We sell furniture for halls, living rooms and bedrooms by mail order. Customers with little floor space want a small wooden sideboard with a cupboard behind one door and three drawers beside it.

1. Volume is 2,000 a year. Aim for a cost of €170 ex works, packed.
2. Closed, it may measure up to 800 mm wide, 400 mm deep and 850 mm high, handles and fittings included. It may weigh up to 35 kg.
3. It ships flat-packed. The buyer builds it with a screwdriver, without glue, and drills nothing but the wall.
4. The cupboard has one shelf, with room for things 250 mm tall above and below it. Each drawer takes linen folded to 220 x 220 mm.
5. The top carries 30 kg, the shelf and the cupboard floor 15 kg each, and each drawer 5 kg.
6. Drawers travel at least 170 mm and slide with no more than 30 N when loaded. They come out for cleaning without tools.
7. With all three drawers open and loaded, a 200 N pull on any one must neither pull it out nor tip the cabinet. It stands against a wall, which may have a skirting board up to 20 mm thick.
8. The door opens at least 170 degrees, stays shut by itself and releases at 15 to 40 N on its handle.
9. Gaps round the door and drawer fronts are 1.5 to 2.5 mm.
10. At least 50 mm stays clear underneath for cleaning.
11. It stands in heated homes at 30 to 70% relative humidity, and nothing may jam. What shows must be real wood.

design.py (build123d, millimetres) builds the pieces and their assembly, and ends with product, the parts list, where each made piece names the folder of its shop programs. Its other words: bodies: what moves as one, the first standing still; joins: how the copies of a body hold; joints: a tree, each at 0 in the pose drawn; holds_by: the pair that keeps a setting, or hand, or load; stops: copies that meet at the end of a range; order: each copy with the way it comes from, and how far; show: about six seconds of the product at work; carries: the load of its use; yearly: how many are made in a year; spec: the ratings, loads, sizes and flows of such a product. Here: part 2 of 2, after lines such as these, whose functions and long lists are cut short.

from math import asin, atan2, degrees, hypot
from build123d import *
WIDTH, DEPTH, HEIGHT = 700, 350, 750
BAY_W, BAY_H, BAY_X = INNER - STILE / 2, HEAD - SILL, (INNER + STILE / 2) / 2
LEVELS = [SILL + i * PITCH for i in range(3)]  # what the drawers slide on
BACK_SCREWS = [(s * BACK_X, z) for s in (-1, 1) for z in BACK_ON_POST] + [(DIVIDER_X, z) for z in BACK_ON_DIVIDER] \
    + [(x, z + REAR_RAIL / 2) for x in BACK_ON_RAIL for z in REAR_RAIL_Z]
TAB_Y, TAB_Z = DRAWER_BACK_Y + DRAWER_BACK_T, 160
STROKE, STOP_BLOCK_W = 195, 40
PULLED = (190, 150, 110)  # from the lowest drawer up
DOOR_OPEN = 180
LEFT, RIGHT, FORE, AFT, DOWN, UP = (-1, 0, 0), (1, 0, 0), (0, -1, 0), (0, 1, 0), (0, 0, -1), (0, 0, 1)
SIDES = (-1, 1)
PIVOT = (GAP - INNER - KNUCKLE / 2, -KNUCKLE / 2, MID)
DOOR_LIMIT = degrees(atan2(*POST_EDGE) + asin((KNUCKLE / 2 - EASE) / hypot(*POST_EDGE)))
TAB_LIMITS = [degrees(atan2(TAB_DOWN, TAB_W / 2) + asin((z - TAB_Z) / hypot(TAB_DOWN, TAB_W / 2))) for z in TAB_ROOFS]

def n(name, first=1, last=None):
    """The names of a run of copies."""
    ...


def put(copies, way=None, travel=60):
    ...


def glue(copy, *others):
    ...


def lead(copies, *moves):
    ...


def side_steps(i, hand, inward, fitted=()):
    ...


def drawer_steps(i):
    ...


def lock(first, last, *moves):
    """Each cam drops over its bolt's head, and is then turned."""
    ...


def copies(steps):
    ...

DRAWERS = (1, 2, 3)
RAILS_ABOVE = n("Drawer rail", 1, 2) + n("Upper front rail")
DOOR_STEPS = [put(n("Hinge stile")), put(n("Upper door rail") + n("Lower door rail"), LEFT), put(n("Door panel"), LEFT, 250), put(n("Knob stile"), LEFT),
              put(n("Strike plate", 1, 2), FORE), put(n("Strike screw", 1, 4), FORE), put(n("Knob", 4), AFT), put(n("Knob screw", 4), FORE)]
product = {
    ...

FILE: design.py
    "bodies": {
        "carcass": n("Left front post"),
        "door": copies(DOOR_STEPS) + n("Hinge moving leaf", 1, 2) + n("Hinge screw", 7, 12),
        **{f"drawer {i}": copies(drawer_steps(i)) + n("Tab washer", i) + n("Tab screw", i) for i in DRAWERS},
        **{f"tab {i}": n("Turn tab", i) for i in DRAWERS},
    },

    "joins": [
        *[j for i, hand in ((1, "Left"), (2, "Right")) for post in ("front", "rear") for j in glue(f"{hand} {post} post-1", f"Upper side rail-{i}", f"Lower side rail-{i}", f"Side panel-{i}")],
        *[[f"Felt pad-{i}", f"{post} post-1", "glue"] for i, post in enumerate(("Left front", "Left rear", "Right front", "Right rear"), 1)],
        *[j for i in (1, 2) for j in glue(f"Side panel-{i}", f"Upper side rail-{i}", f"Lower side rail-{i}")],
        *glue("Top panel-1", "Top lip-1", "Left top strip-1", "Right top strip-1", *n("Strip dowel", 1, 4), *n("Lip dowel", 1, 2)),
        *glue("Cupboard floor-1", "Lower front rail-1", *n("Floor dowel", 1, 4)),
        *glue("Shelf-1", "Shelf lip-1", *n("Lip dowel", 3, 4)),
        *glue("Divider-1", "Centre stile-1", *n("Stile dowel", 1, 2), "Divider dowel-2", "Divider dowel-4"),
        *glue("Centre stile-1", "Divider dowel-1", "Divider dowel-3"), *glue("Left top strip-1", "Top dowel-1"), *glue("Right top strip-1", "Top dowel-2"),
        *[j for i, rail in zip(DRAWERS, RAILS_ABOVE) for j in glue(f"Stop block-{i}", rail, f"Stop dowel-{i}")],
        *glue("Closing stop-1", "Divider-1", *n("Stop dowel", 4, 5)), *glue("Closing stop-2", "Right rear post-1", *n("Stop dowel", 6, 7)),
        *[j for stile in ("Hinge stile-1", "Knob stile-1") for j in glue(stile, "Upper door rail-1", "Lower door rail-1", "Door panel-1")],
        *glue("Door panel-1", "Upper door rail-1", "Lower door rail-1"),
        *[j for i in DRAWERS for k, hand in ((2 * i - 1, "Left"), (2 * i, "Right")) for j in glue(f"{hand} drawer side-{i}", f"Lower glide tape-{k}", f"Upper glide tape-{k}")],
        *[["Shelf-1", pin, "rests"] for pin in n("Shelf pin", 1, 4)],
    ],
    "joints": [
        {"name": "door", "type": "hinge", "on": "carcass", "moves": "door", "at": list(PIVOT), "axis": list(DOWN), "range": [-DOOR_OPEN, DOOR_LIMIT]},  # it swings freely, and the magnets hold it shut
        *[{"name": f"drawer {i}", "type": "slide", "on": "carcass", "moves": f"drawer {i}", "at": [BAY_X, 0, z], "axis": list(FORE), "range": [-out, STROKE - out]}
          for i, out, z in zip(DRAWERS, PULLED, LEVELS)],  # with its tab laid down, a drawer pulls right out
        *[{"name": f"tab {i}", "type": "hinge", "on": f"drawer {i}", "moves": f"tab {i}", "at": [BAY_X, TAB_Y - out, z + TAB_Z], "axis": list(AFT),
           "range": [-limit, limit], "holds_by": [f"Tab washer-{i}", f"Turn tab-{i}"]} for i, out, z, limit in zip(DRAWERS, PULLED, LEVELS, TAB_LIMITS)],
    ],
    "stops": [
        {"joint": "door", "at": -DOOR_OPEN, "between": ["Strike plate-1", "Catch magnet-1"]},
        {"joint": "door", "at": DOOR_LIMIT, "between": ["Hinge stile-1", "Left front post-1"]},
        *[{"joint": f"drawer {i}", "at": -out, "between": [f"Left drawer side-{i}", "Closing stop-1"]} for i, out in zip(DRAWERS, PULLED)],
        *[{"joint": f"drawer {i}", "at": STROKE - out, "between": [f"Turn tab-{i}", f"Stop block-{i}"]} for i, out in zip(DRAWERS, PULLED)],
        *[{"joint": f"tab {i}", "at": s * limit, "between": [f"Turn tab-{i}", roof]}
          for i, limit, roof in zip(DRAWERS, TAB_LIMITS, n("Drawer bottom", 2, 3) + n("Top panel")) for s in SIDES],
    ],
    "order": [
        {"group": "left side", "steps": side_steps(1, "Left", RIGHT)},
        {"group": "right side", "steps": side_steps(2, "Right", LEFT, [
            put(n("Guide dowel", 1, 3), AFT, 30), put(n("Side guide", 1, 3), AFT, 320), put(n("Guide screw", 1, 3), LEFT),
            put(n("Runner", 4, 6), LEFT), put(n("Runner screw", 7, 12), LEFT), put(n("Stop dowel", 6, 7), LEFT), put(n("Closing stop", 2), LEFT),
            put(n("Drawer rail dowel", 5, 8), LEFT)])},
        {"group": "partition", "steps": [
            put(n("Divider")), put(n("Stile dowel", 1, 2), FORE), put(n("Centre stile"), FORE),
            put(n("Runner", 1, 3), RIGHT), put(n("Runner screw", 1, 6), RIGHT), put(n("Stop dowel", 4, 5), RIGHT), put(n("Closing stop"), RIGHT)]},
        *[{"group": f"rail {i}", "steps": [put([rail]), put(n("Stop dowel", i), AFT), put(n("Stop block", i), AFT)]} for i, rail in zip(DRAWERS, RAILS_ABOVE)],
        {"group": "top", "steps": [
            put(n("Top panel")), put(n("Strip dowel", 1, 2), LEFT), put(n("Left top strip"), LEFT), put(n("Strip dowel", 3, 4), RIGHT), put(n("Right top strip"), RIGHT),
            put(n("Lip dowel", 1, 2), FORE), put(n("Top lip"), FORE), put(n("Kicker", 1, 2), DOWN), put(n("Kicker screw", 1, 4), DOWN),
            put(n("Cam bolt", 9, 12) + n("Top dowel", 1, 2), DOWN)]},
        {"group": "shelf", "steps": [put(n("Shelf")), put(n("Lip dowel", 3, 4), FORE), put(n("Shelf lip"), FORE)]},
        {"group": "door", "steps": DOOR_STEPS + [put(n("Hinge fixed leaf", 1, 2) + n("Hinge moving leaf", 1, 2), RIGHT), put(n("Hinge screw", 7, 12), RIGHT)]},
        *[{"group": f"drawer {i}", "steps": drawer_steps(i)} for i in DRAWERS],
        put(n("Cupboard floor")), put(n("Floor dowel", 1, 2), FORE), put(n("Lower front rail"), FORE), put(n("Floor dowel", 3, 4), AFT), put(n("Lower rear rail"), AFT),
        put(n("Divider dowel", 1, 2), UP), put(["@partition"], UP), put(n("Divider dowel", 3, 4), UP), put(["@rail 3"], UP), put(n("Upper rear rail"), UP),
        put(n("Drawer rail dowel", 1, 4), RIGHT), put(["@rail 1"], RIGHT), put(["@rail 2"], RIGHT), put(["@left side"], LEFT), put(["@right side"], RIGHT), *lock(1, 8),
        put(["@top"], UP), *lock(9, 10, (0, 0, -60), (0, 300, 0)), *lock(11, 12, (0, 0, -60), (-60, 0, 0), (0, 300, 0)),
        put(n("Shelf pin", 1), AFT, 30), put(n("Shelf pin", 2), RIGHT, 30), put(n("Shelf pin", 3, 4), LEFT, 30),
        lead(["@shelf"], (0, 0, 10), (0, 320, 0)),
        *[put([f"@drawer {i}"], FORE, 220) for i in DRAWERS], lead(n("Turn tab", 1, 3), (0, 20, 0), (0, 0, -30), (0, 280, 0)),
        put(n("Tab washer", 1, 3), AFT, 280), put(n("Tab screw", 1, 3), AFT, 280),
        put(n("Back panel"), AFT), put(n("Back screw", 1, len(BACK_SCREWS)), AFT),
        put(n("Wall strap", 1, 2), AFT), put(n("Strap washer", 1, 2), AFT), put(n("Strap screw", 1, 2), AFT),
        put(n("Catch housing", 1, 2) + n("Catch magnet", 1, 2), FORE), put(n("Catch screw", 1, 2), UP), put(n("Catch screw", 3, 4), DOWN),
        lead(["@door"], (5, 0, 0), (0, -80, 0)), put(n("Hinge screw", 1, 6), RIGHT),
    ],
    "show": [
        {"move": {f"drawer {i}": -out for i, out in zip(DRAWERS, PULLED)}, "seconds": 1.2},
        {"move": {"door": -DOOR_OPEN}, "seconds": 1.5},
        {"move": {"drawer 3": STROKE - PULLED[2]}, "seconds": 1},
        {"move": {"door": 0}, "seconds": 1.5},
        {"move": {f"drawer {i}": 0 for i in DRAWERS}, "seconds": 1},
    ],
    "carries": [{"on": n("Top panel"), "newtons": 300}, {"on": n("Shelf"), "newtons": 150}, {"on": n("Cupboard floor"), "newtons": 150},
                *[{"on": n("Drawer bottom", i), "newtons": 50} for i in DRAWERS]],
    "spec": {"size": [None, None, HEIGHT],
             "loads": [{"on": "Knob-4", "newtons": 40, "way": list(AFT)}, {"joint": "drawer 3", "newtons": 200},
                       {"on": "Wall strap-1", "newtons": 200, "way": list(AFT)}]},
}
